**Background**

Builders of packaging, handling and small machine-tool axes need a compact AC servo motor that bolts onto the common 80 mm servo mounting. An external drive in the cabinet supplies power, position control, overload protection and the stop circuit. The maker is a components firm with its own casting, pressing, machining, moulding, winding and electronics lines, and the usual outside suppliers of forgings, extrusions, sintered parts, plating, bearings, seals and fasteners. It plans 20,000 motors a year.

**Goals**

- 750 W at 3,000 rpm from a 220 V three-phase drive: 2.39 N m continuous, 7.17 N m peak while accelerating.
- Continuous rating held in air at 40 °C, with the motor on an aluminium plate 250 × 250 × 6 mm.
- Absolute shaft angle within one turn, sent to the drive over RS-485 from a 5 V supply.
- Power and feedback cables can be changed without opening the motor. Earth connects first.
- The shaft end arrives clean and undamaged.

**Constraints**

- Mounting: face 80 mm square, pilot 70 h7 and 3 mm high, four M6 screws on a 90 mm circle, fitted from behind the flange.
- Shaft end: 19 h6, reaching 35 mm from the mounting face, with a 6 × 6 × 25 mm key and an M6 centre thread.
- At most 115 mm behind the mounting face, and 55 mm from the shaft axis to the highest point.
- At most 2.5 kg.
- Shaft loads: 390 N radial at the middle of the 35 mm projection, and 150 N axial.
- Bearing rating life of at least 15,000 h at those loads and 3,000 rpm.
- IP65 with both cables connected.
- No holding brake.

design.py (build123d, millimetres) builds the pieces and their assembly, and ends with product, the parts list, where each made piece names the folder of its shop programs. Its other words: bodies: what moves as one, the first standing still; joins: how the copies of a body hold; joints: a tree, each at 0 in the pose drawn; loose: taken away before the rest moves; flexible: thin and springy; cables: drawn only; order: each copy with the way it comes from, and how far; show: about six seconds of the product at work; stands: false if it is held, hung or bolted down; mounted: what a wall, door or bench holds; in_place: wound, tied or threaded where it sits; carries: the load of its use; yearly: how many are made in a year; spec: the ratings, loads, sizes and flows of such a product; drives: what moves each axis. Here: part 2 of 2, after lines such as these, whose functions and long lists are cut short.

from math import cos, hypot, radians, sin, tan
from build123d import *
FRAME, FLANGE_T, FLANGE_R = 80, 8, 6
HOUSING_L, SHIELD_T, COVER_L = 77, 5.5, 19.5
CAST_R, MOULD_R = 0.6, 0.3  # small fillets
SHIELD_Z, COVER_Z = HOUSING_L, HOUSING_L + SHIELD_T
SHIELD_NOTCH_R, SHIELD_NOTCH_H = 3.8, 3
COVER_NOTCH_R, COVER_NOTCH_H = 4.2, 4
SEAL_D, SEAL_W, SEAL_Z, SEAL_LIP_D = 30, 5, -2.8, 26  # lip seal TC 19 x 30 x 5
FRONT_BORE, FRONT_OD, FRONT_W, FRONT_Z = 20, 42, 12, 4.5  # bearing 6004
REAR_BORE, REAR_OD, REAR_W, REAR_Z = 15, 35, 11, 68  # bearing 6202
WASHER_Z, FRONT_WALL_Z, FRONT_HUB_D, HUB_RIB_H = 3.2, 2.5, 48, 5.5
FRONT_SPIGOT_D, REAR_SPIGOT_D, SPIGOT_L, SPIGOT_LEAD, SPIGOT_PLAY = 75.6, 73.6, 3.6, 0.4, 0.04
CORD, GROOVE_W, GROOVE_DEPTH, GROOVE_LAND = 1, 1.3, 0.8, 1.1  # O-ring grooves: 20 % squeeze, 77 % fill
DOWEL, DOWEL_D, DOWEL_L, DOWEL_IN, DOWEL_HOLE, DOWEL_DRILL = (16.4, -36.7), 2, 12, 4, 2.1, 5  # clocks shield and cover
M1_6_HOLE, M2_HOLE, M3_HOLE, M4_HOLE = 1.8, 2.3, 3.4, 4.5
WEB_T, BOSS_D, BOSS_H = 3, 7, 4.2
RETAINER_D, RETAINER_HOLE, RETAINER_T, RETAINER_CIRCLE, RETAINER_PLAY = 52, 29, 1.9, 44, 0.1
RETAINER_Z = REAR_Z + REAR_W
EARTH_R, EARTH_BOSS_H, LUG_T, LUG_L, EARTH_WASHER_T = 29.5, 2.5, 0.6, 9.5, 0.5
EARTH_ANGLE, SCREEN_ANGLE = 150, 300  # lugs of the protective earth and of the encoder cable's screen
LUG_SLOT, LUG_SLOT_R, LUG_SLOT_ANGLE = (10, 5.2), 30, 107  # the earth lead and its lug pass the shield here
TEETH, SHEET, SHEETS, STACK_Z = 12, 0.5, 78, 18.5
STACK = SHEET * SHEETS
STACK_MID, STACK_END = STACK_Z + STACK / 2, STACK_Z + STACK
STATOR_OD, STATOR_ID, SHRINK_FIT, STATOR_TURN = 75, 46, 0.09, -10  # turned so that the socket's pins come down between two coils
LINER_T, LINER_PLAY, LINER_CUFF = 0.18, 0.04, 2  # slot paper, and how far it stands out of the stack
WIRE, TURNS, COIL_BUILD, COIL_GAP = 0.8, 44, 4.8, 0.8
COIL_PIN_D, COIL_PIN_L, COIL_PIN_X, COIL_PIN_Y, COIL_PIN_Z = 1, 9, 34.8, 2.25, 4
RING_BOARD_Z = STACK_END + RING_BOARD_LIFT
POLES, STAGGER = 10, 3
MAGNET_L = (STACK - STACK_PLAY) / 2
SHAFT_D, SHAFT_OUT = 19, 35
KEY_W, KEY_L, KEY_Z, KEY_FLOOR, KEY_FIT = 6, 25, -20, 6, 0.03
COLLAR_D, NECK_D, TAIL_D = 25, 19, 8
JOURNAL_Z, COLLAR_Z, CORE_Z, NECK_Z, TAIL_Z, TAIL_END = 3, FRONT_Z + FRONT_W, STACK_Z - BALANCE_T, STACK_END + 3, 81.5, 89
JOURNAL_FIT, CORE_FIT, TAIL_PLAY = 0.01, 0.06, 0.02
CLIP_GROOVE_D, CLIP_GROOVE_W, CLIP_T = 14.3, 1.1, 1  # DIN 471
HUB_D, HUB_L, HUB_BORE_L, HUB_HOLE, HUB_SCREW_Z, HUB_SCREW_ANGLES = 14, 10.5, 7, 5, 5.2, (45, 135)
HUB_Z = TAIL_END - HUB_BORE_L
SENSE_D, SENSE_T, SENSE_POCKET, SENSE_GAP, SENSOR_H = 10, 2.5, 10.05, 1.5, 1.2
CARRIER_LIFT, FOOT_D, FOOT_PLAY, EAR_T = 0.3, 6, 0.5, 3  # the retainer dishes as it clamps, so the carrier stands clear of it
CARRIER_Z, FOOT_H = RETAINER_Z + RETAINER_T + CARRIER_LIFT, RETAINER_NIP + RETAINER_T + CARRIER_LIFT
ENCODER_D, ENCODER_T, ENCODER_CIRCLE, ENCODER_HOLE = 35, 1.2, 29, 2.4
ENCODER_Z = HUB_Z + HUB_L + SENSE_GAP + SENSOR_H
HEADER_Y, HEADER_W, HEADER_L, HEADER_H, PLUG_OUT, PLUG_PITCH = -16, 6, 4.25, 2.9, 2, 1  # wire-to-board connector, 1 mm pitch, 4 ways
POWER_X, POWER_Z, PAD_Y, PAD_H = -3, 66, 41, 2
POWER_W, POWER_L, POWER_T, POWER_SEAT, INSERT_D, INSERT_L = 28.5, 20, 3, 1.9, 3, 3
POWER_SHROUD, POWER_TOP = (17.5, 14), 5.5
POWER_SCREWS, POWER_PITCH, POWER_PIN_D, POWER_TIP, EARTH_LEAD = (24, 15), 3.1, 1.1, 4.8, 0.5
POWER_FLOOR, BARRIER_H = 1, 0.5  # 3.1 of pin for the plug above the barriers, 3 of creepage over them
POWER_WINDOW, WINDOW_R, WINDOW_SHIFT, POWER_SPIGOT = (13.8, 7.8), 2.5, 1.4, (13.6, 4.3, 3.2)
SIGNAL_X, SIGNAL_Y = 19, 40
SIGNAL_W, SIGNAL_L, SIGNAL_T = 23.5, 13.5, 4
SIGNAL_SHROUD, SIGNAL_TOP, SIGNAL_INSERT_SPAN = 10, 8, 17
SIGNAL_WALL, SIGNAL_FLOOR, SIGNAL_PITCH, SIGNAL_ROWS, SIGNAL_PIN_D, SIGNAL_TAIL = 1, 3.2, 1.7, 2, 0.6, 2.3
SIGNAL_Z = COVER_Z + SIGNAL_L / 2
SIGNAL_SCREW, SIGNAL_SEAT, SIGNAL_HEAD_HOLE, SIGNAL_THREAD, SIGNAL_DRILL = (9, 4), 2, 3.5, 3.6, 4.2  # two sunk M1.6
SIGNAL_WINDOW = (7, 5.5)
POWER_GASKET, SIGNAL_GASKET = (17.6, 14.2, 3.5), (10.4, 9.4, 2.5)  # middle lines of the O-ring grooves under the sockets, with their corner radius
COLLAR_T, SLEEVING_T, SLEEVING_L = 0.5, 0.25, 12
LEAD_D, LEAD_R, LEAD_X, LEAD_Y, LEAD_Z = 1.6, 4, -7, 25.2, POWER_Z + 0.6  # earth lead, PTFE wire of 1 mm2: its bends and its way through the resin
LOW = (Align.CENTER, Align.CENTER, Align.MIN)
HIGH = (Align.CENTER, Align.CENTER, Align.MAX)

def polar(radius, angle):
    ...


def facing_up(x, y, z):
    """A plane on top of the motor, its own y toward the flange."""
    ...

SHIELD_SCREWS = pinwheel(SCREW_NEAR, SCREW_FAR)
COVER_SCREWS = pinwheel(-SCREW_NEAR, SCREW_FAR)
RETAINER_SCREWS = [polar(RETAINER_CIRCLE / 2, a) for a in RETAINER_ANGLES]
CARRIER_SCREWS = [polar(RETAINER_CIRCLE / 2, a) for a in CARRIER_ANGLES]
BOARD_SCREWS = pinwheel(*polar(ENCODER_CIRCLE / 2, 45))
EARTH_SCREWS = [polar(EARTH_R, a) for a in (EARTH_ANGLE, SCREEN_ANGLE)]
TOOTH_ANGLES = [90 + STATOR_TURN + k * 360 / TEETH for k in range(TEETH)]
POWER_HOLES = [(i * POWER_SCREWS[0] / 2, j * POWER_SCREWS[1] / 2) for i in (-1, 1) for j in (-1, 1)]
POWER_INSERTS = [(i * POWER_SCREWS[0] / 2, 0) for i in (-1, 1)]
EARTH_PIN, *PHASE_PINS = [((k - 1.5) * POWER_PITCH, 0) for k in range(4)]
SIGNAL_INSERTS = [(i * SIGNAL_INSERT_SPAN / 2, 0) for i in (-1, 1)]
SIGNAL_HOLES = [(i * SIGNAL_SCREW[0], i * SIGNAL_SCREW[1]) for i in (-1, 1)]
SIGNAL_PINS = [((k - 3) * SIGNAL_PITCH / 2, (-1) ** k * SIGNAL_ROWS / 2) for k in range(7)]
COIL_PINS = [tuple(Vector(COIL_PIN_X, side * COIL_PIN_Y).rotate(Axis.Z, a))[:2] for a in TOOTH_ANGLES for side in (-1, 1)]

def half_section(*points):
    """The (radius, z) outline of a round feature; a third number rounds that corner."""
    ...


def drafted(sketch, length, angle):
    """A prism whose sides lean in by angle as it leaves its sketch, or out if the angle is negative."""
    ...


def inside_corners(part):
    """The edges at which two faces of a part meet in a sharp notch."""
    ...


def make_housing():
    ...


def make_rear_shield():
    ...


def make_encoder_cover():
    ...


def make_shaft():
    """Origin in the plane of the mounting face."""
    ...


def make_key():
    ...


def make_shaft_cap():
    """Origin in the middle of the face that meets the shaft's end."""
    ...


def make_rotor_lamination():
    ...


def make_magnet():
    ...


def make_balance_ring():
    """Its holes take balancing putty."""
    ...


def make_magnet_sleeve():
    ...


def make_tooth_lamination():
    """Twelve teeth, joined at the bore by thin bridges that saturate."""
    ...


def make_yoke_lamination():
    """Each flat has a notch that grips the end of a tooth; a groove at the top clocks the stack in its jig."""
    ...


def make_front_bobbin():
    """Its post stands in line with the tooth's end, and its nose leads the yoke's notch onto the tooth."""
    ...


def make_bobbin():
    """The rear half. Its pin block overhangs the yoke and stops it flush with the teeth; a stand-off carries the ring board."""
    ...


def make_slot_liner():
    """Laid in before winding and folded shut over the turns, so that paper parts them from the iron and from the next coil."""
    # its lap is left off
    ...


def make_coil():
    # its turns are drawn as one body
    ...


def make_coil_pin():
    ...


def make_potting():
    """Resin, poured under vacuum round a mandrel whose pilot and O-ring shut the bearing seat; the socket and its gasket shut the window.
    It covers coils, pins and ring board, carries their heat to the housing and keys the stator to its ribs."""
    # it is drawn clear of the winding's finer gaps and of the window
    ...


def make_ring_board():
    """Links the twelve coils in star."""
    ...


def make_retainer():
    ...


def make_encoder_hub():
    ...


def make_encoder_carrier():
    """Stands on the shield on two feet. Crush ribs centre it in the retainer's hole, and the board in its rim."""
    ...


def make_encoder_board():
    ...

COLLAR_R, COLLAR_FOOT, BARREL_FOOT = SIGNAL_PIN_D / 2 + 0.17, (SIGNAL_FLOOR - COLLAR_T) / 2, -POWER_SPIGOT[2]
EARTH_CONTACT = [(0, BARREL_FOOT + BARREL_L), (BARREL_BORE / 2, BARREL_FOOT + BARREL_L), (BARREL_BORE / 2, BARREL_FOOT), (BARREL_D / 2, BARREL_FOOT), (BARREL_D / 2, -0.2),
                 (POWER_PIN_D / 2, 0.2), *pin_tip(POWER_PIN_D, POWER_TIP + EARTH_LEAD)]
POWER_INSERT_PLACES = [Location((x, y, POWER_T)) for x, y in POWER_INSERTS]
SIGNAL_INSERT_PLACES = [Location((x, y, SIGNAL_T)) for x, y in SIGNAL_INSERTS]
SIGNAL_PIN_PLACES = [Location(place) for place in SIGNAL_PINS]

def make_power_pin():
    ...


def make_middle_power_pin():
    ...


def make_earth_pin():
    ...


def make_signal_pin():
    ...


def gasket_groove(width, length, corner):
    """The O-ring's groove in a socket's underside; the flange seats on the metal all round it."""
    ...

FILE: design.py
def make_power_socket():
    """Origin in the middle of the face that lies on the pad."""
    width, length = POWER_SHROUD
    with BuildPart() as socket:
        with BuildSketch():
            RectangleRounded(POWER_W, POWER_L, 2)
        extrude(amount=POWER_T, taper=1)
        with BuildSketch(Plane.XY.offset(POWER_SEAT)):  # seats of the screw heads
            with GridLocations(POWER_SCREWS[0] + 4, POWER_SCREWS[1] + 4, 2, 2):
                RectangleRounded(8.8, 8.8, 2.4)
        extrude(amount=POWER_T, mode=Mode.SUBTRACT)
        with BuildSketch(Plane.XY.offset(POWER_T)):
            RectangleRounded(width, length, 2.4)
        extrude(amount=POWER_TOP - POWER_T, taper=2)
        chamfer(socket.edges().group_by(Axis.Z)[-1], 0.3)
        with BuildSketch(Plane.XY.offset(POWER_FLOOR), mode=Mode.PRIVATE) as room:  # the plug's room, with a key on one side
            RectangleRounded(width - 3.2, length - 3.2, 1)
            with Locations((POWER_PITCH, length / 2 - 1.6)):
                Rectangle(1.4, 2, mode=Mode.SUBTRACT)
        add(drafted(room.sketch, POWER_TOP, -1), mode=Mode.SUBTRACT)
        fillet(inside_corners(socket.part).filter_by_position(Axis.Z, POWER_T - 0.01, POWER_T + 0.01), MOULD_R)
        with BuildSketch(Plane.XY.offset(POWER_FLOOR)):  # barriers between the pins
            with GridLocations(POWER_PITCH, 1, 3, 1):
                Rectangle(0.8, 6)
        extrude(amount=BARRIER_H, taper=1)
        add(gasket_groove(*POWER_GASKET), mode=Mode.SUBTRACT)
        # a spigot that sheathes the pins through the housing's wall
        with BuildSketch(mode=Mode.PRIVATE) as spigot:
            SlotOverall(*POWER_SPIGOT[:2])
        add(drafted(spigot.sketch, -POWER_SPIGOT[2], 1))
        for places, d in ((POWER_HOLES, M2_HOLE), (POWER_INSERTS, INSERT_D), (PHASE_PINS, POWER_PIN_D)):
            with Locations(places):
                Cylinder(d / 2, 2 * POWER_TOP, mode=Mode.SUBTRACT)
        with Locations(EARTH_PIN):
            add(revolve(half_section((0, BARREL_FOOT), *EARTH_CONTACT[3:]), Axis.Z, mode=Mode.PRIVATE), mode=Mode.SUBTRACT)
    return socket.part


def make_encoder_socket():
    """The plug's two screws go into its inserts; two sunk screws hold the socket itself."""
    room_w = SIGNAL_SHROUD - 2 * SIGNAL_WALL
    with BuildPart() as socket:
        with BuildSketch():
            RectangleRounded(SIGNAL_W, SIGNAL_L, 1.5)
        extrude(amount=SIGNAL_T, taper=1)
        chamfer(socket.edges().group_by(Axis.Z)[-1], 0.3)
        with BuildSketch(Plane.XY.offset(SIGNAL_T)):
            RectangleRounded(SIGNAL_SHROUD, SIGNAL_SHROUD, 1.2)
        extrude(amount=SIGNAL_TOP - SIGNAL_T, taper=1)
        fillet(inside_corners(socket.part).filter_by_position(Axis.Z, SIGNAL_T - 0.01, SIGNAL_T + 0.01), MOULD_R)
        with BuildSketch(Plane.XY.offset(SIGNAL_FLOOR), mode=Mode.PRIVATE) as room:  # the plug's room, with a key on one side
            RectangleRounded(room_w, room_w, 0.5)
            with Locations((0, room_w / 2)):
                Rectangle(1.4, 1.6, mode=Mode.SUBTRACT)
        add(drafted(room.sketch, SIGNAL_TOP, -1), mode=Mode.SUBTRACT)
        with Locations(SIGNAL_INSERT_PLACES):
            Cylinder(INSERT_D / 2, INSERT_L, align=HIGH, mode=Mode.SUBTRACT)
        # seats of the sunk screws, gasket's groove, and two tongues that enter the window
        with Locations([(x, y, SIGNAL_SEAT) for x, y in SIGNAL_HOLES]):
            Cylinder(SIGNAL_HEAD_HOLE / 2, SIGNAL_T, align=LOW, mode=Mode.SUBTRACT)
        add(gasket_groove(*SIGNAL_GASKET), mode=Mode.SUBTRACT)
        with BuildSketch():
            with GridLocations(1, SIGNAL_WINDOW[1] - 1.1, 1, 2):
                Rectangle(SIGNAL_WINDOW[0] - 2, 0.8)
        extrude(amount=-1)
        for places, d in ((SIGNAL_HOLES, M1_6_HOLE), (SIGNAL_INSERTS, M2_HOLE)):
            with Locations(places):
                Cylinder(d / 2, 2 * SIGNAL_TOP, mode=Mode.SUBTRACT)
        with Locations(SIGNAL_PIN_PLACES):
            add(make_signal_pin(), mode=Mode.SUBTRACT)
    return socket.part


def gasket(width, length, corner):
    """An O-ring as it lies in its groove, stretched 2 % along the groove's middle line."""
    with BuildPart() as ring:
        with BuildSketch(mode=Mode.PRIVATE) as line:
            RectangleRounded(width, length, corner)
        with BuildSketch(Plane.XZ):
            with Locations((width / 2, 0)):
                Circle(CORD / 2)
        sweep(path=line.sketch.wire())
    return ring.part


def make_power_gasket():
    return gasket(*POWER_GASKET)


def make_encoder_gasket():
    return gasket(*SIGNAL_GASKET)


# ---------------------------------------------------------------- bought parts

def ball_track(bore, outside, width, play=0):
    """The room that the balls run in."""
    with BuildPart() as track:
        with Locations((0, 0, width / 2)):
            Torus((bore + outside) / 4, 0.145 * (outside - bore) - play)
    return track.part


def inner_ring(bore, outside, width):
    shoulder = bore / 2 + 0.16 * (outside - bore)
    with BuildPart() as ring:
        revolve(half_section((bore / 2 + 0.4, 0), (shoulder, 0), (shoulder, width), (bore / 2 + 0.4, width), (bore / 2, width - 0.4), (bore / 2, 0.4)), Axis.Z)
        add(ball_track(bore, outside, width), mode=Mode.SUBTRACT)
    return ring.part


def outer_ring(bore, outside, width):
    """With its balls and both seals."""
    # the balls and their cage are drawn as one ring
    r, lip, land = outside / 2, bore / 2 + 0.16 * (outside - bore) + 0.05, outside / 2 - 0.16 * (outside - bore)
    with BuildPart() as ring:
        revolve(half_section((lip, 0.3), (land, 0.3), (land, 0), (r - 0.5, 0), (r, 0.5), (r, width - 0.5), (r - 0.5, width), (land, width), (land, width - 0.3), (lip, width - 0.3)), Axis.Z)
        add(ball_track(bore, outside, width, 0.02))
    return ring.part


def make_front_inner_ring():
    return inner_ring(FRONT_BORE, FRONT_OD, FRONT_W)


def make_front_outer_ring():
    return outer_ring(FRONT_BORE, FRONT_OD, FRONT_W)


def make_rear_inner_ring():
    return inner_ring(REAR_BORE, REAR_OD, REAR_W)


def make_rear_outer_ring():
    return outer_ring(REAR_BORE, REAR_OD, REAR_W)


def make_oil_seal():
    """Its dust lip lies outside, behind a ring groove; its sealing lip faces the bearing."""
    r, lip = SEAL_D / 2 + 0.05, SHAFT_D / 2 - 0.05
    with BuildPart() as seal:
        revolve(half_section((lip, 0.3), (lip + 1.9, 0.3), (lip + 2.2, 0.9), (lip + 2.8, 0.9), (lip + 3.1, 0), (r - 0.4, 0), (r, 0.4), (r, SEAL_W - 0.6), (r - 0.4, SEAL_W),
                             (r - 1.6, SEAL_W), (r - 1.6, 2.1), (lip + 1.8, 2.1), (lip + 1.8, 4.4), (lip + 0.7, 4.4), (lip, 3.7), (lip, 3.3), (lip + 0.8, 1.6), (lip, 0.8)), Axis.Z)
    return seal.part


def make_wave_washer():
    """Four waves that press with 100 N, drawn 0.2 into the bearing."""
    strip, count = 0.4, 4
    rise, span = FRONT_Z - WASHER_Z + 0.2 - strip, 360 // count
    waves = [[Spline([(*polar(r, a), rise * (1 - cos(radians(count * a))) / 2) for a in range(start, start + span + 1, 9)],
                     tangents=[(*polar(1, start + 90), 0), (*polar(1, start + span + 90), 0)]) for r in (FRONT_OD / 2 - 3.3, FRONT_OD / 2 - 0.3)] for start in range(0, 360, span)]
    with BuildPart() as washer:
        for inner, outer in waves:
            add(Solid.extrude(Face.make_surface_from_curves(inner.edge(), outer.edge()), (0, 0, strip)))
    return washer.part


def make_circlip():
    with BuildPart() as clip:
        with BuildSketch():
            with Locations((0, -0.5)):
                Circle(CLIP_GROOVE_D / 2 + 1.7)
            with GridLocations(4.4, 1, 2, 1), Locations((0, CLIP_GROOVE_D / 2 + 1.4)):
                Circle(1.9)
                Circle(0.85, mode=Mode.SUBTRACT)
            Circle(CLIP_GROOVE_D / 2, mode=Mode.SUBTRACT)
            Rectangle(1.2, REAR_BORE, align=(Align.CENTER, Align.MIN), mode=Mode.SUBTRACT)
        extrude(amount=CLIP_T)
    return clip.part


def o_ring(spigot):
    """As it lies in its groove, stretched 3 %."""
    with BuildPart() as ring:
        Torus(spigot / 2 - GROOVE_DEPTH + CORD / 2, CORD / 2)
    return ring.part


def make_housing_o_ring():
    return o_ring(FRONT_SPIGOT_D)


def make_cover_o_ring():
    return o_ring(REAR_SPIGOT_D)


def make_encoder_magnet():
    with BuildPart() as magnet:
        Cylinder(SENSE_D / 2, SENSE_T, align=LOW)
        chamfer(magnet.edges().filter_by(GeomType.CIRCLE), 0.2)
    return magnet.part


def make_earth_lug():
    """Ring terminal; its barrel points along +x."""
    with BuildPart() as lug:
        with BuildSketch():
            Circle(2.8)
            Rectangle(LUG_L - 3, 2.4, align=(Align.MIN, Align.CENTER))
            Circle(1.6, mode=Mode.SUBTRACT)
        extrude(amount=LUG_T)
        with BuildSketch(Plane.YZ.offset(LUG_L - 4.5)):
            with Locations((0, 1.45)):
                Circle(1.5)
                Circle(0.85, mode=Mode.SUBTRACT)
        extrude(amount=4.5)
    return lug.part


def make_earth_washer():
    """Spring washer, drawn pressed flat."""
    with BuildPart() as washer:
        Cylinder(7 / 2, EARTH_WASHER_T, align=LOW)
        Cylinder(3.2 / 2, EARTH_WASHER_T, align=LOW, mode=Mode.SUBTRACT)
    return washer.part


def make_encoder_header():
    """Side-entry header; its mouth is at y = 0, facing -y."""
    with BuildPart() as header:
        Box(HEADER_W, HEADER_L, HEADER_H, align=(Align.CENTER, Align.MIN, Align.MIN))
        with Locations((0, 0, 0.5)):
            Box(HEADER_W - 1.4, HEADER_L - 1.2, HEADER_H - 1, align=(Align.CENTER, Align.MIN, Align.MIN), mode=Mode.SUBTRACT)
        with Locations((1.5, 0, HEADER_H)):  # keyway
            Box(0.7, HEADER_L - 1.2, 0.5, align=(Align.CENTER, Align.MIN, Align.MAX), mode=Mode.SUBTRACT)
    return header.part


def make_encoder_plug():
    with BuildPart() as plug:
        with Locations((0, 0, 0.5)):
            Box(HEADER_W - 1.4, HEADER_L - 1.2, HEADER_H - 1, align=(Align.CENTER, Align.MIN, Align.MIN))
        with Locations((0, 0, 0.1)):
            Box(HEADER_W - 1, PLUG_OUT, HEADER_H - 0.2, align=(Align.CENTER, Align.MAX, Align.MIN))
        with Locations((1.5, 0, HEADER_H - 0.1)):  # key
            Box(0.6, HEADER_L - 1.3, 0.4, align=(Align.CENTER, Align.MIN, Align.MAX))
    return plug.part


def make_hot_mark():
    """Warning label on the cover's rear face."""
    # its print is left off
    with BuildPart() as mark:
        with BuildSketch() as triangle:
            Polygon(*[polar(14.4, a) for a in (90, 210, 330)], align=None)
            fillet(triangle.vertices(), 1.5)
        extrude(amount=0.2)
    return mark.part


def make_dowel():
    with BuildPart() as dowel:
        Cylinder(DOWEL_D / 2, DOWEL_L, align=LOW)
        chamfer(dowel.edges().filter_by(GeomType.CIRCLE), 0.25)
    return dowel.part


def make_lead_sleeve():
    """Shrunk over the five soldered tails; it keeps their wires off the casting."""
    with BuildPart() as sleeve:
        with BuildSketch(mode=Mode.PRIVATE) as bundle:
            Polygon(*[SIGNAL_PINS[k] for k in (1, 5, 4, 2)], align=None)
            offset(amount=SIGNAL_PIN_D / 2)
        with BuildSketch():
            offset(bundle.sketch, SLEEVING_T)
            add(bundle.sketch, mode=Mode.SUBTRACT)
        extrude(amount=SLEEVING_L, dir=(0, 0, -1))
    return sleeve.part


def make_plug_insert():
    # its knurl is left off
    with BuildPart() as insert:
        Cylinder(INSERT_D / 2, INSERT_L, align=HIGH)
        Cylinder(2 / 2, INSERT_L, align=HIGH, mode=Mode.SUBTRACT)  # M2, for the plug's screw
    return insert.part


def socket_screw(d, length, head, height, key):
    with BuildPart() as screw:
        revolve(half_section((0, -length), (0.38 * d, -length), (d / 2, 0.12 * d - length), (d / 2, 0), (head / 2, 0), (head / 2, height - 0.3), (head / 2 - 0.3, height), (0, height)), Axis.Z)
        with BuildSketch(Plane.XY.offset(height)):
            RegularPolygon(key / 2, 6, major_radius=False)
        extrude(amount=-0.55 * d, mode=Mode.SUBTRACT)
    return screw.part


def pan_screw(d, length, head, height, point=0.12):
    with BuildPart() as screw:
        revolve(half_section((0, -length), ((0.5 - min(point, 0.4)) * d, -length), (d / 2, point * d - length), (d / 2, 0), (head / 2, 0), (head / 2, height), (0, height)), Axis.Z)
        fillet(screw.edges().group_by(Axis.Z)[-1], 0.55 * height)
        with BuildSketch(Plane.XY.offset(height)):
            for angle in (0, 90):
                Rectangle(0.55 * head, 0.13 * head, rotation=angle)
        extrude(amount=-0.6 * height, mode=Mode.SUBTRACT)
    return screw.part


def make_shield_screw():
    return socket_screw(4, 10, 7, 2.8, 2.5)


def make_cover_screw():
    return socket_screw(3, 20, 5.5, 3, 2.5)


def make_retainer_screw():
    return socket_screw(3, 8, 5.5, 3, 2.5)


def make_carrier_screw():
    return socket_screw(3, 10, 5.5, 3, 2.5)


def make_earth_screw():
    return pan_screw(3, 6, 5.6, 2.4)


def make_board_screw():
    return pan_screw(2.2, 6.5, 4.2, 1.8, point=0.8)


def make_power_screw():
    return pan_screw(2, 4, 4, 1.6)


def make_signal_screw():
    return pan_screw(1.6, 5, 3.2, 1.3)


def make_set_screw():
    with BuildPart() as screw:
        revolve(half_section((0, -3), (1.15, -3), (1.5, -2.65), (1.5, 0), (0, 0)), Axis.Z)
        with BuildSketch():
            RegularPolygon(0.75, 6, major_radius=False)
        extrude(amount=-1.2, mode=Mode.SUBTRACT)
    return screw.part



MOTOR = Plane(origin=(0, 0, FRAME / 2), x_dir=(-1, 0, 0), z_dir=(0, 1, 0))
ON_PAD = MOTOR.location * facing_up(POWER_X, PAD_Y, POWER_Z).location
ON_BOSS = MOTOR.location * facing_up(SIGNAL_X, SIGNAL_Y, SIGNAL_Z).location


def at(z, xy=(0, 0), turn=0):
    return MOTOR.location * Location((*xy, z), (0, 0, turn))


FLIP = Location((0, 0, 0), (180, 0, 0))
LUG_Z, GASKET_PLACE = SHIELD_Z + WEB_T, Location((0, 0, GROOVE_DEPTH / 2))
LUG_TURNS = (EARTH_ANGLE - 90, SCREEN_ANGLE + 90)
ROWS = [(STACK_Z + row * STACK / 2, 90 + (row - 0.5) * STAGGER) for row in (0, 1)]

if __name__ == "__main__":
    tooth, yoke, core, magnet = make_tooth_lamination(), make_yoke_lamination(), make_rotor_lamination(), make_magnet()
    bobbin, coil, coil_pin, balance_ring = make_bobbin(), make_coil(), make_coil_pin(), make_balance_ring()
    front_bobbin, liner, lug, earth_washer, earth_screw = make_front_bobbin(), make_slot_liner(), make_earth_lug(), make_earth_washer(), make_earth_screw()
    power_pin, signal_pin, insert, set_screw = make_power_pin(), make_signal_pin(), make_plug_insert(), make_set_screw()
    shield_screw, cover_screw, retainer_screw, carrier_screw = make_shield_screw(), make_cover_screw(), make_retainer_screw(), make_carrier_screw()
    board_screw, power_screw, signal_screw = make_board_screw(), make_power_screw(), make_signal_screw()
    assembly = Compound(children=[
        at(0) * make_housing(),  # Housing-1
        at(SHIELD_Z) * make_rear_shield(),  # Rear shield-1
        at(COVER_Z) * make_encoder_cover(),  # Encoder cover-1
        at(COVER_Z + COVER_L) * make_hot_mark(),  # Hot mark-1
        at(HOUSING_L - DOWEL_IN, DOWEL) * make_dowel(),  # Dowel-1
        at(SEAL_Z) * make_oil_seal(),  # Oil seal-1
        at(WASHER_Z) * make_wave_washer(),  # Wave washer-1
        at(FRONT_Z) * make_front_outer_ring(),  # Front outer ring-1
        at(FRONT_Z) * make_front_inner_ring(),  # Front inner ring-1
        at(REAR_Z) * make_rear_outer_ring(),  # Rear outer ring-1
        at(REAR_Z) * make_rear_inner_ring(),  # Rear inner ring-1
        at(RETAINER_Z) * make_circlip(),  # Circlip-1
        at(RETAINER_Z) * make_retainer(),  # Retainer-1
        at(SHIELD_Z - GROOVE_LAND - GROOVE_W / 2) * make_housing_o_ring(),  # Housing O-ring-1
        at(COVER_Z + GROOVE_LAND + GROOVE_W / 2) * make_cover_o_ring(),  # Cover O-ring-1
        *[at(STACK_Z + k * SHEET, turn=STATOR_TURN) * tooth for k in range(SHEETS)],  # Tooth lamination
        *[at(STACK_Z + k * SHEET, turn=STATOR_TURN) * yoke for k in range(SHEETS)],  # Yoke lamination
        *[at(STACK_END, turn=a) * bobbin for a in TOOTH_ANGLES],  # Bobbin
        *[at(STACK_Z, turn=a) * FLIP * front_bobbin for a in TOOTH_ANGLES],  # Front bobbin
        *[at(STACK_MID, turn=a) * side * liner for a in TOOTH_ANGLES for side in (Location(), FLIP)],  # Slot liner
        *[at(STACK_MID, turn=a) * coil for a in TOOTH_ANGLES],  # Coil
        *[at(STACK_END + COIL_PIN_Z, p) * coil_pin for p in COIL_PINS],  # Coil pin
        at(RING_BOARD_Z) * make_ring_board(),  # Ring board-1
        at(0) * make_potting(),  # Potting-1
        at(0) * make_shaft(),  # Shaft-1
        MOTOR.location * facing_up(0, KEY_FLOOR, KEY_Z).location * make_key(),  # Key-1
        at(-SHAFT_OUT) * make_shaft_cap(),  # Shaft cap-1
        *[at(z + k * SHEET, turn=a) * core for z, a in ROWS for k in range(SHEETS // 2)],  # Rotor lamination
        *[at(z, turn=a + k * 360 / POLES) * magnet for z, (_, a) in zip((STACK_Z, STACK_END - MAGNET_L), ROWS) for k in range(POLES)],  # Magnet
        *[at(z) * balance_ring for z in (CORE_Z, STACK_END)],  # Balance ring
        at(CORE_Z) * make_magnet_sleeve(),  # Magnet sleeve-1
        at(HUB_Z) * make_encoder_hub(),  # Encoder hub-1
        at(HUB_Z + HUB_L - SENSE_T) * make_encoder_magnet(),  # Encoder magnet-1
        *[at(HUB_Z + HUB_SCREW_Z, turn=a) * Location(((TAIL_D - TAIL_PLAY) / 2 + 3, 0, 0), (0, 90, 0)) * set_screw for a in HUB_SCREW_ANGLES],  # Set screw
        at(CARRIER_Z) * make_encoder_carrier(),  # Encoder carrier-1
        at(ENCODER_Z) * make_encoder_board(),  # Encoder board-1
        at(ENCODER_Z + ENCODER_T, (0, HEADER_Y)) * make_encoder_header(),  # Encoder header-1
        at(ENCODER_Z + ENCODER_T, (0, HEADER_Y)) * make_encoder_plug(),  # Encoder plug-1
        ON_PAD * make_power_socket(),  # Power socket-1
        ON_PAD * GASKET_PLACE * make_power_gasket(),  # Power gasket-1
        *[ON_PAD * Location(place) * power_pin for place in PHASE_PINS[::2]],  # Power pin
        ON_PAD * Location(PHASE_PINS[1]) * make_middle_power_pin(),  # Middle power pin-1
        ON_PAD * Location(EARTH_PIN) * make_earth_pin(),  # Earth pin-1
        *[ON_PAD * place * insert for place in POWER_INSERT_PLACES],  # Plug insert
        *[ON_PAD * Location((x, y, POWER_SEAT)) * power_screw for x, y in POWER_HOLES],  # Power screw
        ON_BOSS * make_encoder_socket(),  # Encoder socket-1
        ON_BOSS * GASKET_PLACE * make_encoder_gasket(),  # Encoder gasket-1
        *[ON_BOSS * place * insert for place in SIGNAL_INSERT_PLACES],  # Plug insert
        ON_BOSS * make_lead_sleeve(),  # Lead sleeve-1
        *[ON_BOSS * place * signal_pin for place in SIGNAL_PIN_PLACES],  # Signal pin
        *[ON_BOSS * Location((x, y, SIGNAL_SEAT)) * signal_screw for x, y in SIGNAL_HOLES],  # Signal screw
        *[at(LUG_Z, p, a) * lug for p, a in zip(EARTH_SCREWS, LUG_TURNS)],  # Earth lug
        *[at(LUG_Z + LUG_T, p) * earth_washer for p in EARTH_SCREWS],  # Earth washer
        *[at(LUG_Z + LUG_T + EARTH_WASHER_T, p) * earth_screw for p in EARTH_SCREWS],  # Earth screw
        *[at(COVER_Z - SHIELD_NOTCH_H, p) * shield_screw for p in SHIELD_SCREWS],  # Shield screw
        *[at(COVER_Z + COVER_L - COVER_NOTCH_H, p) * cover_screw for p in COVER_SCREWS],  # Cover screw
        *[at(RETAINER_Z + RETAINER_T, p) * retainer_screw for p in RETAINER_SCREWS],  # Retainer screw
        *[at(CARRIER_Z + EAR_T, p) * carrier_screw for p in CARRIER_SCREWS],  # Carrier screw
        *[at(ENCODER_Z + ENCODER_T, p) * board_screw for p in BOARD_SCREWS],  # Board screw
    ])


# ---------------------------------------------------------------- product

def copies(name, count, first=1):
    return [f"{name}-{k}" for k in range(first, first + count)]


def way(x, y, z):
    """A direction of the motor frame, on the bench."""
    return [-x, z, y]


def spot(x, y, z):
    return [-x, z, y + FRAME / 2]


def lead(d, colour, *points):
    return {"d": d, "finish": f"{colour} plastic", "through": [["frame", spot(*p), way(*v)] for p, v in points]}


def into_lug(k):
    """The mouth of a lug's barrel, and the way into it."""
    (x, y), along = EARTH_SCREWS[k], polar(1, LUG_TURNS[k])
    return (x + LUG_L * along[0], y + LUG_L * along[1], LUG_Z + 1.45), (-along[0], -along[1], 0)


def earth_lead():
    """Crimped at both ends. It runs under the ring board and stands upright out of the resin, where the shield's slot comes down over its lug."""
    slot_y = polar(LUG_SLOT_R, LUG_SLOT_ANGLE)[1] - 0.3
    return lead(LEAD_D, "green", ((POWER_X + EARTH_PIN[0], PAD_Y + BARREL_FOOT, POWER_Z), (0, -1, 0)), ((LEAD_X, LEAD_Y + 2 * LEAD_R, LEAD_Z), (0, -1, 0)),
                ((LEAD_X, LEAD_Y + LEAD_R, LEAD_Z), (0, -1, 0)), ((LEAD_X, LEAD_Y, LEAD_Z + LEAD_R), (0, 0, 1)), ((LEAD_X, slot_y, LUG_Z - 1.5), (0, 0, 1)),
                ((LEAD_X - LEAD_R - 0.5, slot_y, LUG_Z + LEAD_R - 1), (-1, 0, 0)), into_lug(0))


def under_signal_pin(k):
    x, y = SIGNAL_PINS[k]
    return [((SIGNAL_X + x, level, SIGNAL_Z - y), (0, -1, 0)) for level in (SIGNAL_Y - SIGNAL_TAIL, SIGNAL_Y - SLEEVING_L - 1)]


def signal_lead(k, colour):
    level, turn_y = ENCODER_Z + ENCODER_T + HEADER_H / 2, HEADER_Y - PLUG_OUT
    run, end = SIGNAL_X + (k - 2) * PLUG_PITCH, (1.5 - k) * PLUG_PITCH
    return lead(0.7, colour, *under_signal_pin(k + 1), ((run, 10, level), (0, -1, 0)),
                ((run, turn_y, level), (0, -1, 0)), (((run + end) / 2, turn_y - (run - end) / 2, level), (-1, 0, 0)), ((end, turn_y, level), (0, 1, 0)))


def screen_lead():
    return lead(0.9, "grey", *under_signal_pin(5), ((EARTH_R + 1, 0, SIGNAL_Z - 2), (0, -1, -0.2)), into_lug(1))


def put(names, side, travel):
    return {"put": [names] if isinstance(names, str) else names, "from": side, "travel": travel}


def stacked(group, names):
    return {"group": group, "steps": [{"put": names[:1]}, *[put(n, BACK, 2) for n in names[1:]]]}


def made(folder, material, finish):
    return {"folder": folder, "material": material, "finish": finish}


BACK, FRONT, UP, DOWN = way(0, 0, 1), way(0, 0, -1), way(0, 1, 0), way(0, -1, 0)
TOOTH_SHEETS, YOKE_SHEETS, ROTOR_SHEETS = (copies(f"{name} lamination", SHEETS) for name in ("Tooth", "Yoke", "Rotor"))
CORE_ROWS = [ROTOR_SHEETS[:SHEETS // 2], ROTOR_SHEETS[SHEETS // 2:]]
MAGNET_ROWS = [copies("Magnet", POLES), copies("Magnet", POLES, POLES + 1)]
BOBBINS, COILS, PINS = copies("Bobbin", TEETH), copies("Coil", TEETH), copies("Coil pin", 2 * TEETH)
FRONT_BOBBINS, LINERS = copies("Front bobbin", TEETH), copies("Slot liner", 2 * TEETH)
PHASES = ["Power pin-1", "Middle power pin-1", "Power pin-2"]
POWER_METAL, SIGNAL_METAL = [*PHASES, "Earth pin-1", *copies("Plug insert", 2)], copies("Signal pin", 7) + copies("Plug insert", 2, 3)

product = {
    "name": "Socket-type AC servo motor, 80 mm flange, 750 W",
    "yearly": 20000,
    "pieces": {
        "Housing": made("housing", "aluminium A380", "aluminium"),
        "Rear shield": made("rear_shield", "aluminium A380", "aluminium"),
        "Encoder cover": made("encoder_cover", "aluminium A380", "black paint"),
        "Shaft": made("shaft", "steel C45", "steel"),
        "Shaft cap": {**made("shaft_cap", "PP", "clear"), "flexible": True},
        "Tooth lamination": made("tooth_lamination", "electrical steel M400-50A", "steel"),
        "Yoke lamination": made("yoke_lamination", "electrical steel M400-50A", "steel"),
        "Rotor lamination": made("rotor_lamination", "electrical steel M400-50A", "steel"),
        "Bobbin": made("bobbin", "PBT-GF30 V0", "white plastic"),
        "Front bobbin": made("front_bobbin", "PBT-GF30 V0", "white plastic"),
        "Coil pin": made("coil_pin", "brass C260", "tin"),
        "Ring board": made("ring_board", "FR4", "green plastic"),
        "Balance ring": made("balance_ring", "brass C260", "brass"),
        "Magnet sleeve": made("magnet_sleeve", "stainless steel 304", "stainless steel"),
        "Retainer": made("retainer", "steel DC01", "zinc steel"),
        "Encoder hub": made("encoder_hub", "brass C360", "brass"),
        "Encoder carrier": made("encoder_carrier", "PBT-GF30", "black plastic"),
        "Encoder board": made("encoder_board", "FR4", "green plastic"),
        "Power socket": made("power_socket", "PBT-GF30 V0", "black plastic"),
        "Encoder socket": made("encoder_socket", "PBT-GF30 V0", "black plastic"),
        "Power pin": made("power_pin", "brass C260", "silver"),
        "Middle power pin": made("middle_power_pin", "brass C260", "silver"),
        "Earth pin": made("earth_pin", "brass C260", "silver"),
        "Signal pin": made("signal_pin", "brass C260", "gold"),
        "Coil": {"bought": f"enamelled copper winding wire {WIRE} mm, grade 2, class H, {TURNS} turns", "material": "copper", "finish": "copper", "grams": 22.5},
        "Slot liner": {"bought": f"aramid slot paper {LINER_T} mm, class H, cut and creased from the roll", "material": "card", "finish": "#e8dfc0 plastic", "grams": 0.2},
        "Potting": {"bought": "epoxy potting resin, mineral-filled, class F 155 C", "material": "epoxy", "finish": "#b8862b plastic", "grams": 95},
        "Lead sleeve": {"bought": "heat-shrink sleeving 6.4 mm, 125 C", "material": "TPE", "finish": "black rubber"},
        "Dowel": {"bought": "ISO2338 2x12"},
        "Magnet": {"bought": "arc magnet NdFeB N48UH, nickel-plated, 12 x 3 x 19.3", "material": "steel", "finish": "nickel", "grams": 4.6},
        "Encoder magnet": {"bought": "MAGNET 10x2.5"},  # ordered in grade N35SH, magnetised across its diameter
        "Key": {"bought": "parallel key DIN 6885 form A 6x6x25", "material": "steel C45", "finish": "steel"},
        "Front inner ring": {"bought": "BEARING 6004", "grams": 22},
        "Front outer ring": {"bought": "BEARING 6004", "grams": 47},
        "Rear inner ring": {"bought": "BEARING 6202", "grams": 14},
        "Rear outer ring": {"bought": "BEARING 6202", "grams": 31},
        "Oil seal": {"bought": "rotary shaft lip seal TC 19x30x5 FKM", "material": "rubber FKM", "finish": "black rubber", "grams": 4},
        "Wave washer": {"bought": "wave spring washer for a 42 mm bearing seat, 4 waves, 0.4 thick, free height 2.5", "material": "spring steel", "finish": "blackened steel", "flexible": True},
        "Circlip": {"bought": "circlip DIN 471 15x1", "material": "spring steel", "finish": "blackened steel", "flexible": True},
        "Housing O-ring": {"bought": "O-ring 72 x 1 FKM, fitted on a root of 74", "material": "rubber FKM", "finish": "black rubber"},
        "Cover O-ring": {"bought": "O-ring 70 x 1 FKM, fitted on a root of 72", "material": "rubber FKM", "finish": "black rubber"},
        "Power gasket": {"bought": "O-ring 17 x 1 FKM, fitted in an oblong groove", "material": "rubber FKM", "finish": "black rubber"},
        "Encoder gasket": {"bought": "O-ring 10 x 1 FKM, fitted in an oblong groove", "material": "rubber FKM", "finish": "black rubber"},
        "Earth lug": {"bought": "ring terminal M3 for 0.25 to 1.5 mm2, tinned", "material": "copper", "finish": "tin"},
        "Encoder header": {"bought": "automotive wire-to-board header, 1 mm pitch, 4 ways, side entry, 125 C, 50 V 1 A", "material": "PPS-GF40", "finish": "white plastic", "grams": 0.2},
        "Encoder plug": {"bought": "automotive wire-to-board plug with latch, 1 mm pitch, 4 ways, 125 C, 50 V 1 A", "material": "PBT-GF30", "finish": "white plastic", "grams": 0.1},
        "Plug insert": {"bought": "INSERT M2x3", "finish": "nickel"},
        "Shield screw": {"bought": "low head cap screw DIN 7984 M4x10", "material": "steel", "finish": "blackened steel",
                         "threads": [{"male": True, "d": 4, "pitch": 0.7, "from": [0, 0, 0], "to": [0, 0, -10]}]},
        "Cover screw": {"bought": "ISO4762 M3x20", "finish": "blackened steel"},
        "Retainer screw": {"bought": "ISO4762 M3x8"},
        "Carrier screw": {"bought": "ISO4762 M3x10"},
        "Earth washer": {"bought": "DIN137 M3"},
        "Earth screw": {"bought": "ISO7045 M3x6"},
        "Board screw": {"bought": "TAPPING 2.2x6.5"},
        "Power screw": {"bought": "ISO7045 M2x4", "finish": "blackened steel"},
        "Signal screw": {"bought": "ISO7045 M1.6x5", "finish": "blackened steel"},
        "Set screw": {"bought": "ISO4026 M3x3"},
        "Hot mark": {"bought": "self-adhesive polyester label, hot-surface warning sign, 25 mm triangle, 150 C", "material": "card", "finish": "yellow plastic", "grams": 0.1},
    },
    "bodies": {
        "frame": ["Housing-1"],
        "rotor": ["Shaft-1", "Key-1", "Front inner ring-1", "Rear inner ring-1", "Circlip-1", *ROTOR_SHEETS, *copies("Magnet", 2 * POLES), *copies("Balance ring", 2),
                  "Magnet sleeve-1", "Encoder hub-1", "Encoder magnet-1", *copies("Set screw", 2)],
        "cap": ["Shaft cap-1"],
    },

    "joins": [
        # the sheets carry a bonding varnish, and each stack is baked under pressure
        *[[a, b, "glue"] for stack in (TOOTH_SHEETS, YOKE_SHEETS, *CORE_ROWS) for a, b in zip(stack, stack[1:])],
        *[[a, b, "press"] for a, b in zip(TOOTH_SHEETS, YOKE_SHEETS)],
        *[[a, "Housing-1", "press"] for a in YOKE_SHEETS],  # shrunk in, with the housing at 150 C
        *[[a, "Shaft-1", "press"] for a in ROTOR_SHEETS + copies("Balance ring", 2) + ["Key-1", "Front inner ring-1", "Rear inner ring-1"]],
        # each magnet is glued to the ring at its end and, between two ribs, to all the sheets under it; only the ring is listed
        *[[m, ring, "glue"] for magnets, ring in zip(MAGNET_ROWS, copies("Balance ring", 2)) for m in magnets],
        *[["Magnet sleeve-1", a, "glue"] for a in copies("Balance ring", 2)],
        *[[coil, a, "tie"] for k, coil in enumerate(COILS) for a in (BOBBINS[k], FRONT_BOBBINS[k], *LINERS[2 * k:2 * k + 2])],
        *[join for k, pin in enumerate(PINS) for join in ([BOBBINS[k // 2], pin, "overmould"], [pin, COILS[k // 2], "solder"], [pin, "Ring board-1", "solder"])],
        *[["Power socket-1", a, "overmould"] for a in POWER_METAL],
        *[["Encoder socket-1", a, "overmould"] for a in SIGNAL_METAL],
        *[[a, "Ring board-1", "solder"] for a in PHASES],
        *[["Potting-1", a, "glue"] for a in ["Housing-1", YOKE_SHEETS[0], YOKE_SHEETS[-1], "Ring board-1", *FRONT_BOBBINS]],
        *[[a, "Housing-1", "press"] for a in ("Oil seal-1", "Dowel-1")],  # the dowel is m6 in H7, drawn at its nominal size
        ["Encoder magnet-1", "Encoder hub-1", "glue"],
        ["Hot mark-1", "Encoder cover-1", "glue"],
        ["Encoder header-1", "Encoder board-1", "solder"],
        ["Encoder plug-1", "Encoder header-1", "press"],  # its latch, which a finger undoes, is left off
        # screws in metal go in with medium threadlocker, all but the earth screws, which have spring washers
    ],
    "joints": [
        {"name": "shaft", "type": "hinge", "on": "frame", "moves": "rotor", "at": spot(0, 0, 0), "axis": FRONT},
        {"name": "cap", "type": "slide", "on": "rotor", "moves": "cap", "at": spot(0, 0, -SHAFT_OUT), "axis": FRONT, "range": [0, 45], "loose": True},
    ],
    "drives": [{"joint": "shaft", "by": ["Coil-1", "Magnet-1"], "rated": 2.39, "peak": 7.17, "speed": 18000, "brake": False}],
    # Power: three phases of 220 V, 4.5 A (14.5 A peak) from the external drive, which also holds overload protection and the stop circuit;
    #   three angle pins of 1.1 brass, ring board, coil pins, four coils a phase, star point: no loose lead, and all under resin.
    # Earth: the earth pin, a crimped lead of 1 mm2, a lug under its own screw on the encoder's side of the rear shield.
    # Encoder: 5 V, 0.1 A from the drive; signal pins 2 to 5 (RS-485 B and A, ground, 5 V), four leads, plug, encoder board.
    # Screen: signal pin 6, a lead to a second lug and screw on the rear shield. No brake, no fan.
    "cables": [earth_lead(), screen_lead(), *[signal_lead(k, c) for k, c in enumerate(("yellow", "blue", "black", "red"))]],
    # Bobbins and sockets are moulded over their pins and inserts; here the metal comes first and the plastic is put over it
    "order": [
        stacked("tooth star", TOOTH_SHEETS),
        stacked("yoke", YOKE_SHEETS),
        # both halves and their paper are wound on an arbor, and pushed from it onto the tooth
        *[{"group": f"wound bobbin {k + 1}", "steps": [
            {"put": PINS[2 * k:2 * k + 2]}, put(BOBBINS[k], FRONT, 8), put(LINERS[2 * k:2 * k + 2], FRONT, 5), put(FRONT_BOBBINS[k], FRONT, 5),
            {"put": [COILS[k]], "in_place": "wound"}]} for k in range(TEETH)],
        {"group": "stator", "steps": [
            {"put": ["@tooth star"]},
            *[put(f"@wound bobbin {k + 1}", way(*polar(1, a), 0), 15) for k, a in enumerate(TOOTH_ANGLES)],
            put("@yoke", FRONT, 50)]},
        stacked("front core", CORE_ROWS[0]),
        stacked("rear core", CORE_ROWS[1]),
        {"group": "shield", "steps": [{"put": ["Rear shield-1"]}, put("Housing O-ring-1", FRONT, 15), put("Cover O-ring-1", BACK, 10)]},
        {"group": "rotor and shield", "steps": [
            {"put": ["Shaft-1"]},
            put("Balance ring-1", BACK, 75), put("@front core", BACK, 75), put("@rear core", BACK, 55), put("Balance ring-2", BACK, 40),
            *[put(m, way(*polar(1, a + k * 360 / POLES), 0), 8) for (z, a), magnets in zip(ROWS, MAGNET_ROWS) for k, m in enumerate(magnets)],
            put("Magnet sleeve-1", BACK, 75),
            put(["Front inner ring-1", "Front outer ring-1"], FRONT, 55),
            put("@shield", BACK, 30),
            put(["Rear inner ring-1", "Rear outer ring-1"], BACK, 25),
            put("Circlip-1", BACK, 15), put("Retainer-1", BACK, 15), put(copies("Retainer screw", 3), BACK, 20)]},
        {"group": "power connector", "steps": [{"put": POWER_METAL}, put("Power socket-1", UP, 8), put("Power gasket-1", DOWN, 13)]},
        {"group": "encoder connector", "steps": [{"put": SIGNAL_METAL}, put("Encoder socket-1", UP, 10), put("Lead sleeve-1", DOWN, 6), put("Encoder gasket-1", DOWN, 15)]},
        {"group": "cover", "steps": [{"put": ["Encoder cover-1"]}, put("@encoder connector", UP, 15), put(copies("Signal screw", 2), UP, 12), put("Hot mark-1", BACK, 5)]},
        {"group": "hub", "steps": [{"put": ["Encoder hub-1"]}, put("Encoder magnet-1", BACK, 5)]},
        {"group": "sensor board", "steps": [{"put": ["Encoder board-1"]}, put("Encoder header-1", BACK, 5)]},
        {"put": ["Housing-1"]},
        put("@stator", BACK, 70),
        put("@power connector", UP, 13), put(copies("Power screw", 4), UP, 12),
        put("Ring board-1", BACK, 12),
        {"put": ["Potting-1"], "in_place": "poured"},
        put("Dowel-1", BACK, 10),
        put("Wave washer-1", BACK, 80),
        put("@rotor and shield", BACK, 120),
        put(copies("Shield screw", 4), BACK, 20),
        put("Oil seal-1", FRONT, 40),
        put("Earth lug-1", BACK, 12), put("Earth washer-1", BACK, 12), put("Earth screw-1", BACK, 15),
        put("@hub", BACK, 12),
        *[put(s, way(*polar(1, a), 0), 6) for s, a in zip(copies("Set screw", 2), HUB_SCREW_ANGLES)],
        put("Encoder carrier-1", BACK, 18), put(copies("Carrier screw", 2), BACK, 25),
        put("@sensor board", BACK, 8), put(copies("Board screw", 4), BACK, 12),
        put("Encoder plug-1", DOWN, 6),
        put("Earth lug-2", BACK, 12), put("Earth washer-2", BACK, 12), put("Earth screw-2", BACK, 15),
        put("@cover", BACK, 25), put(copies("Cover screw", 4), BACK, 30),
        put("Key-1", UP, 8),
        put("Shaft cap-1", FRONT, 35),
    ],
    "show": [{"move": {"cap": 45}, "seconds": 1}, {"move": {"shaft": 90}, "seconds": 0.7}, {"move": {"shaft": -90}, "seconds": 0.9},
             {"move": {"shaft": 1440}, "seconds": 3, "steady": True}],
    "carries": [{"on": ["Shaft-1"], "newtons": 390}],
    "stands": False,
    "mounted": ["Housing-1"],
    "spec": {"grams": 2050, "volts": 220, "watts": 750, "ip": 65, "mates": [["Housing-1", "PCD 90"], ["Shaft-1", "M6"]],
             "loads": [{"joint": "shaft", "newton_metres": 7.17}, {"on": "Shaft-1", "newtons": 150, "way": BACK, "at": spot(0, 0, -SHAFT_OUT)}]},
}
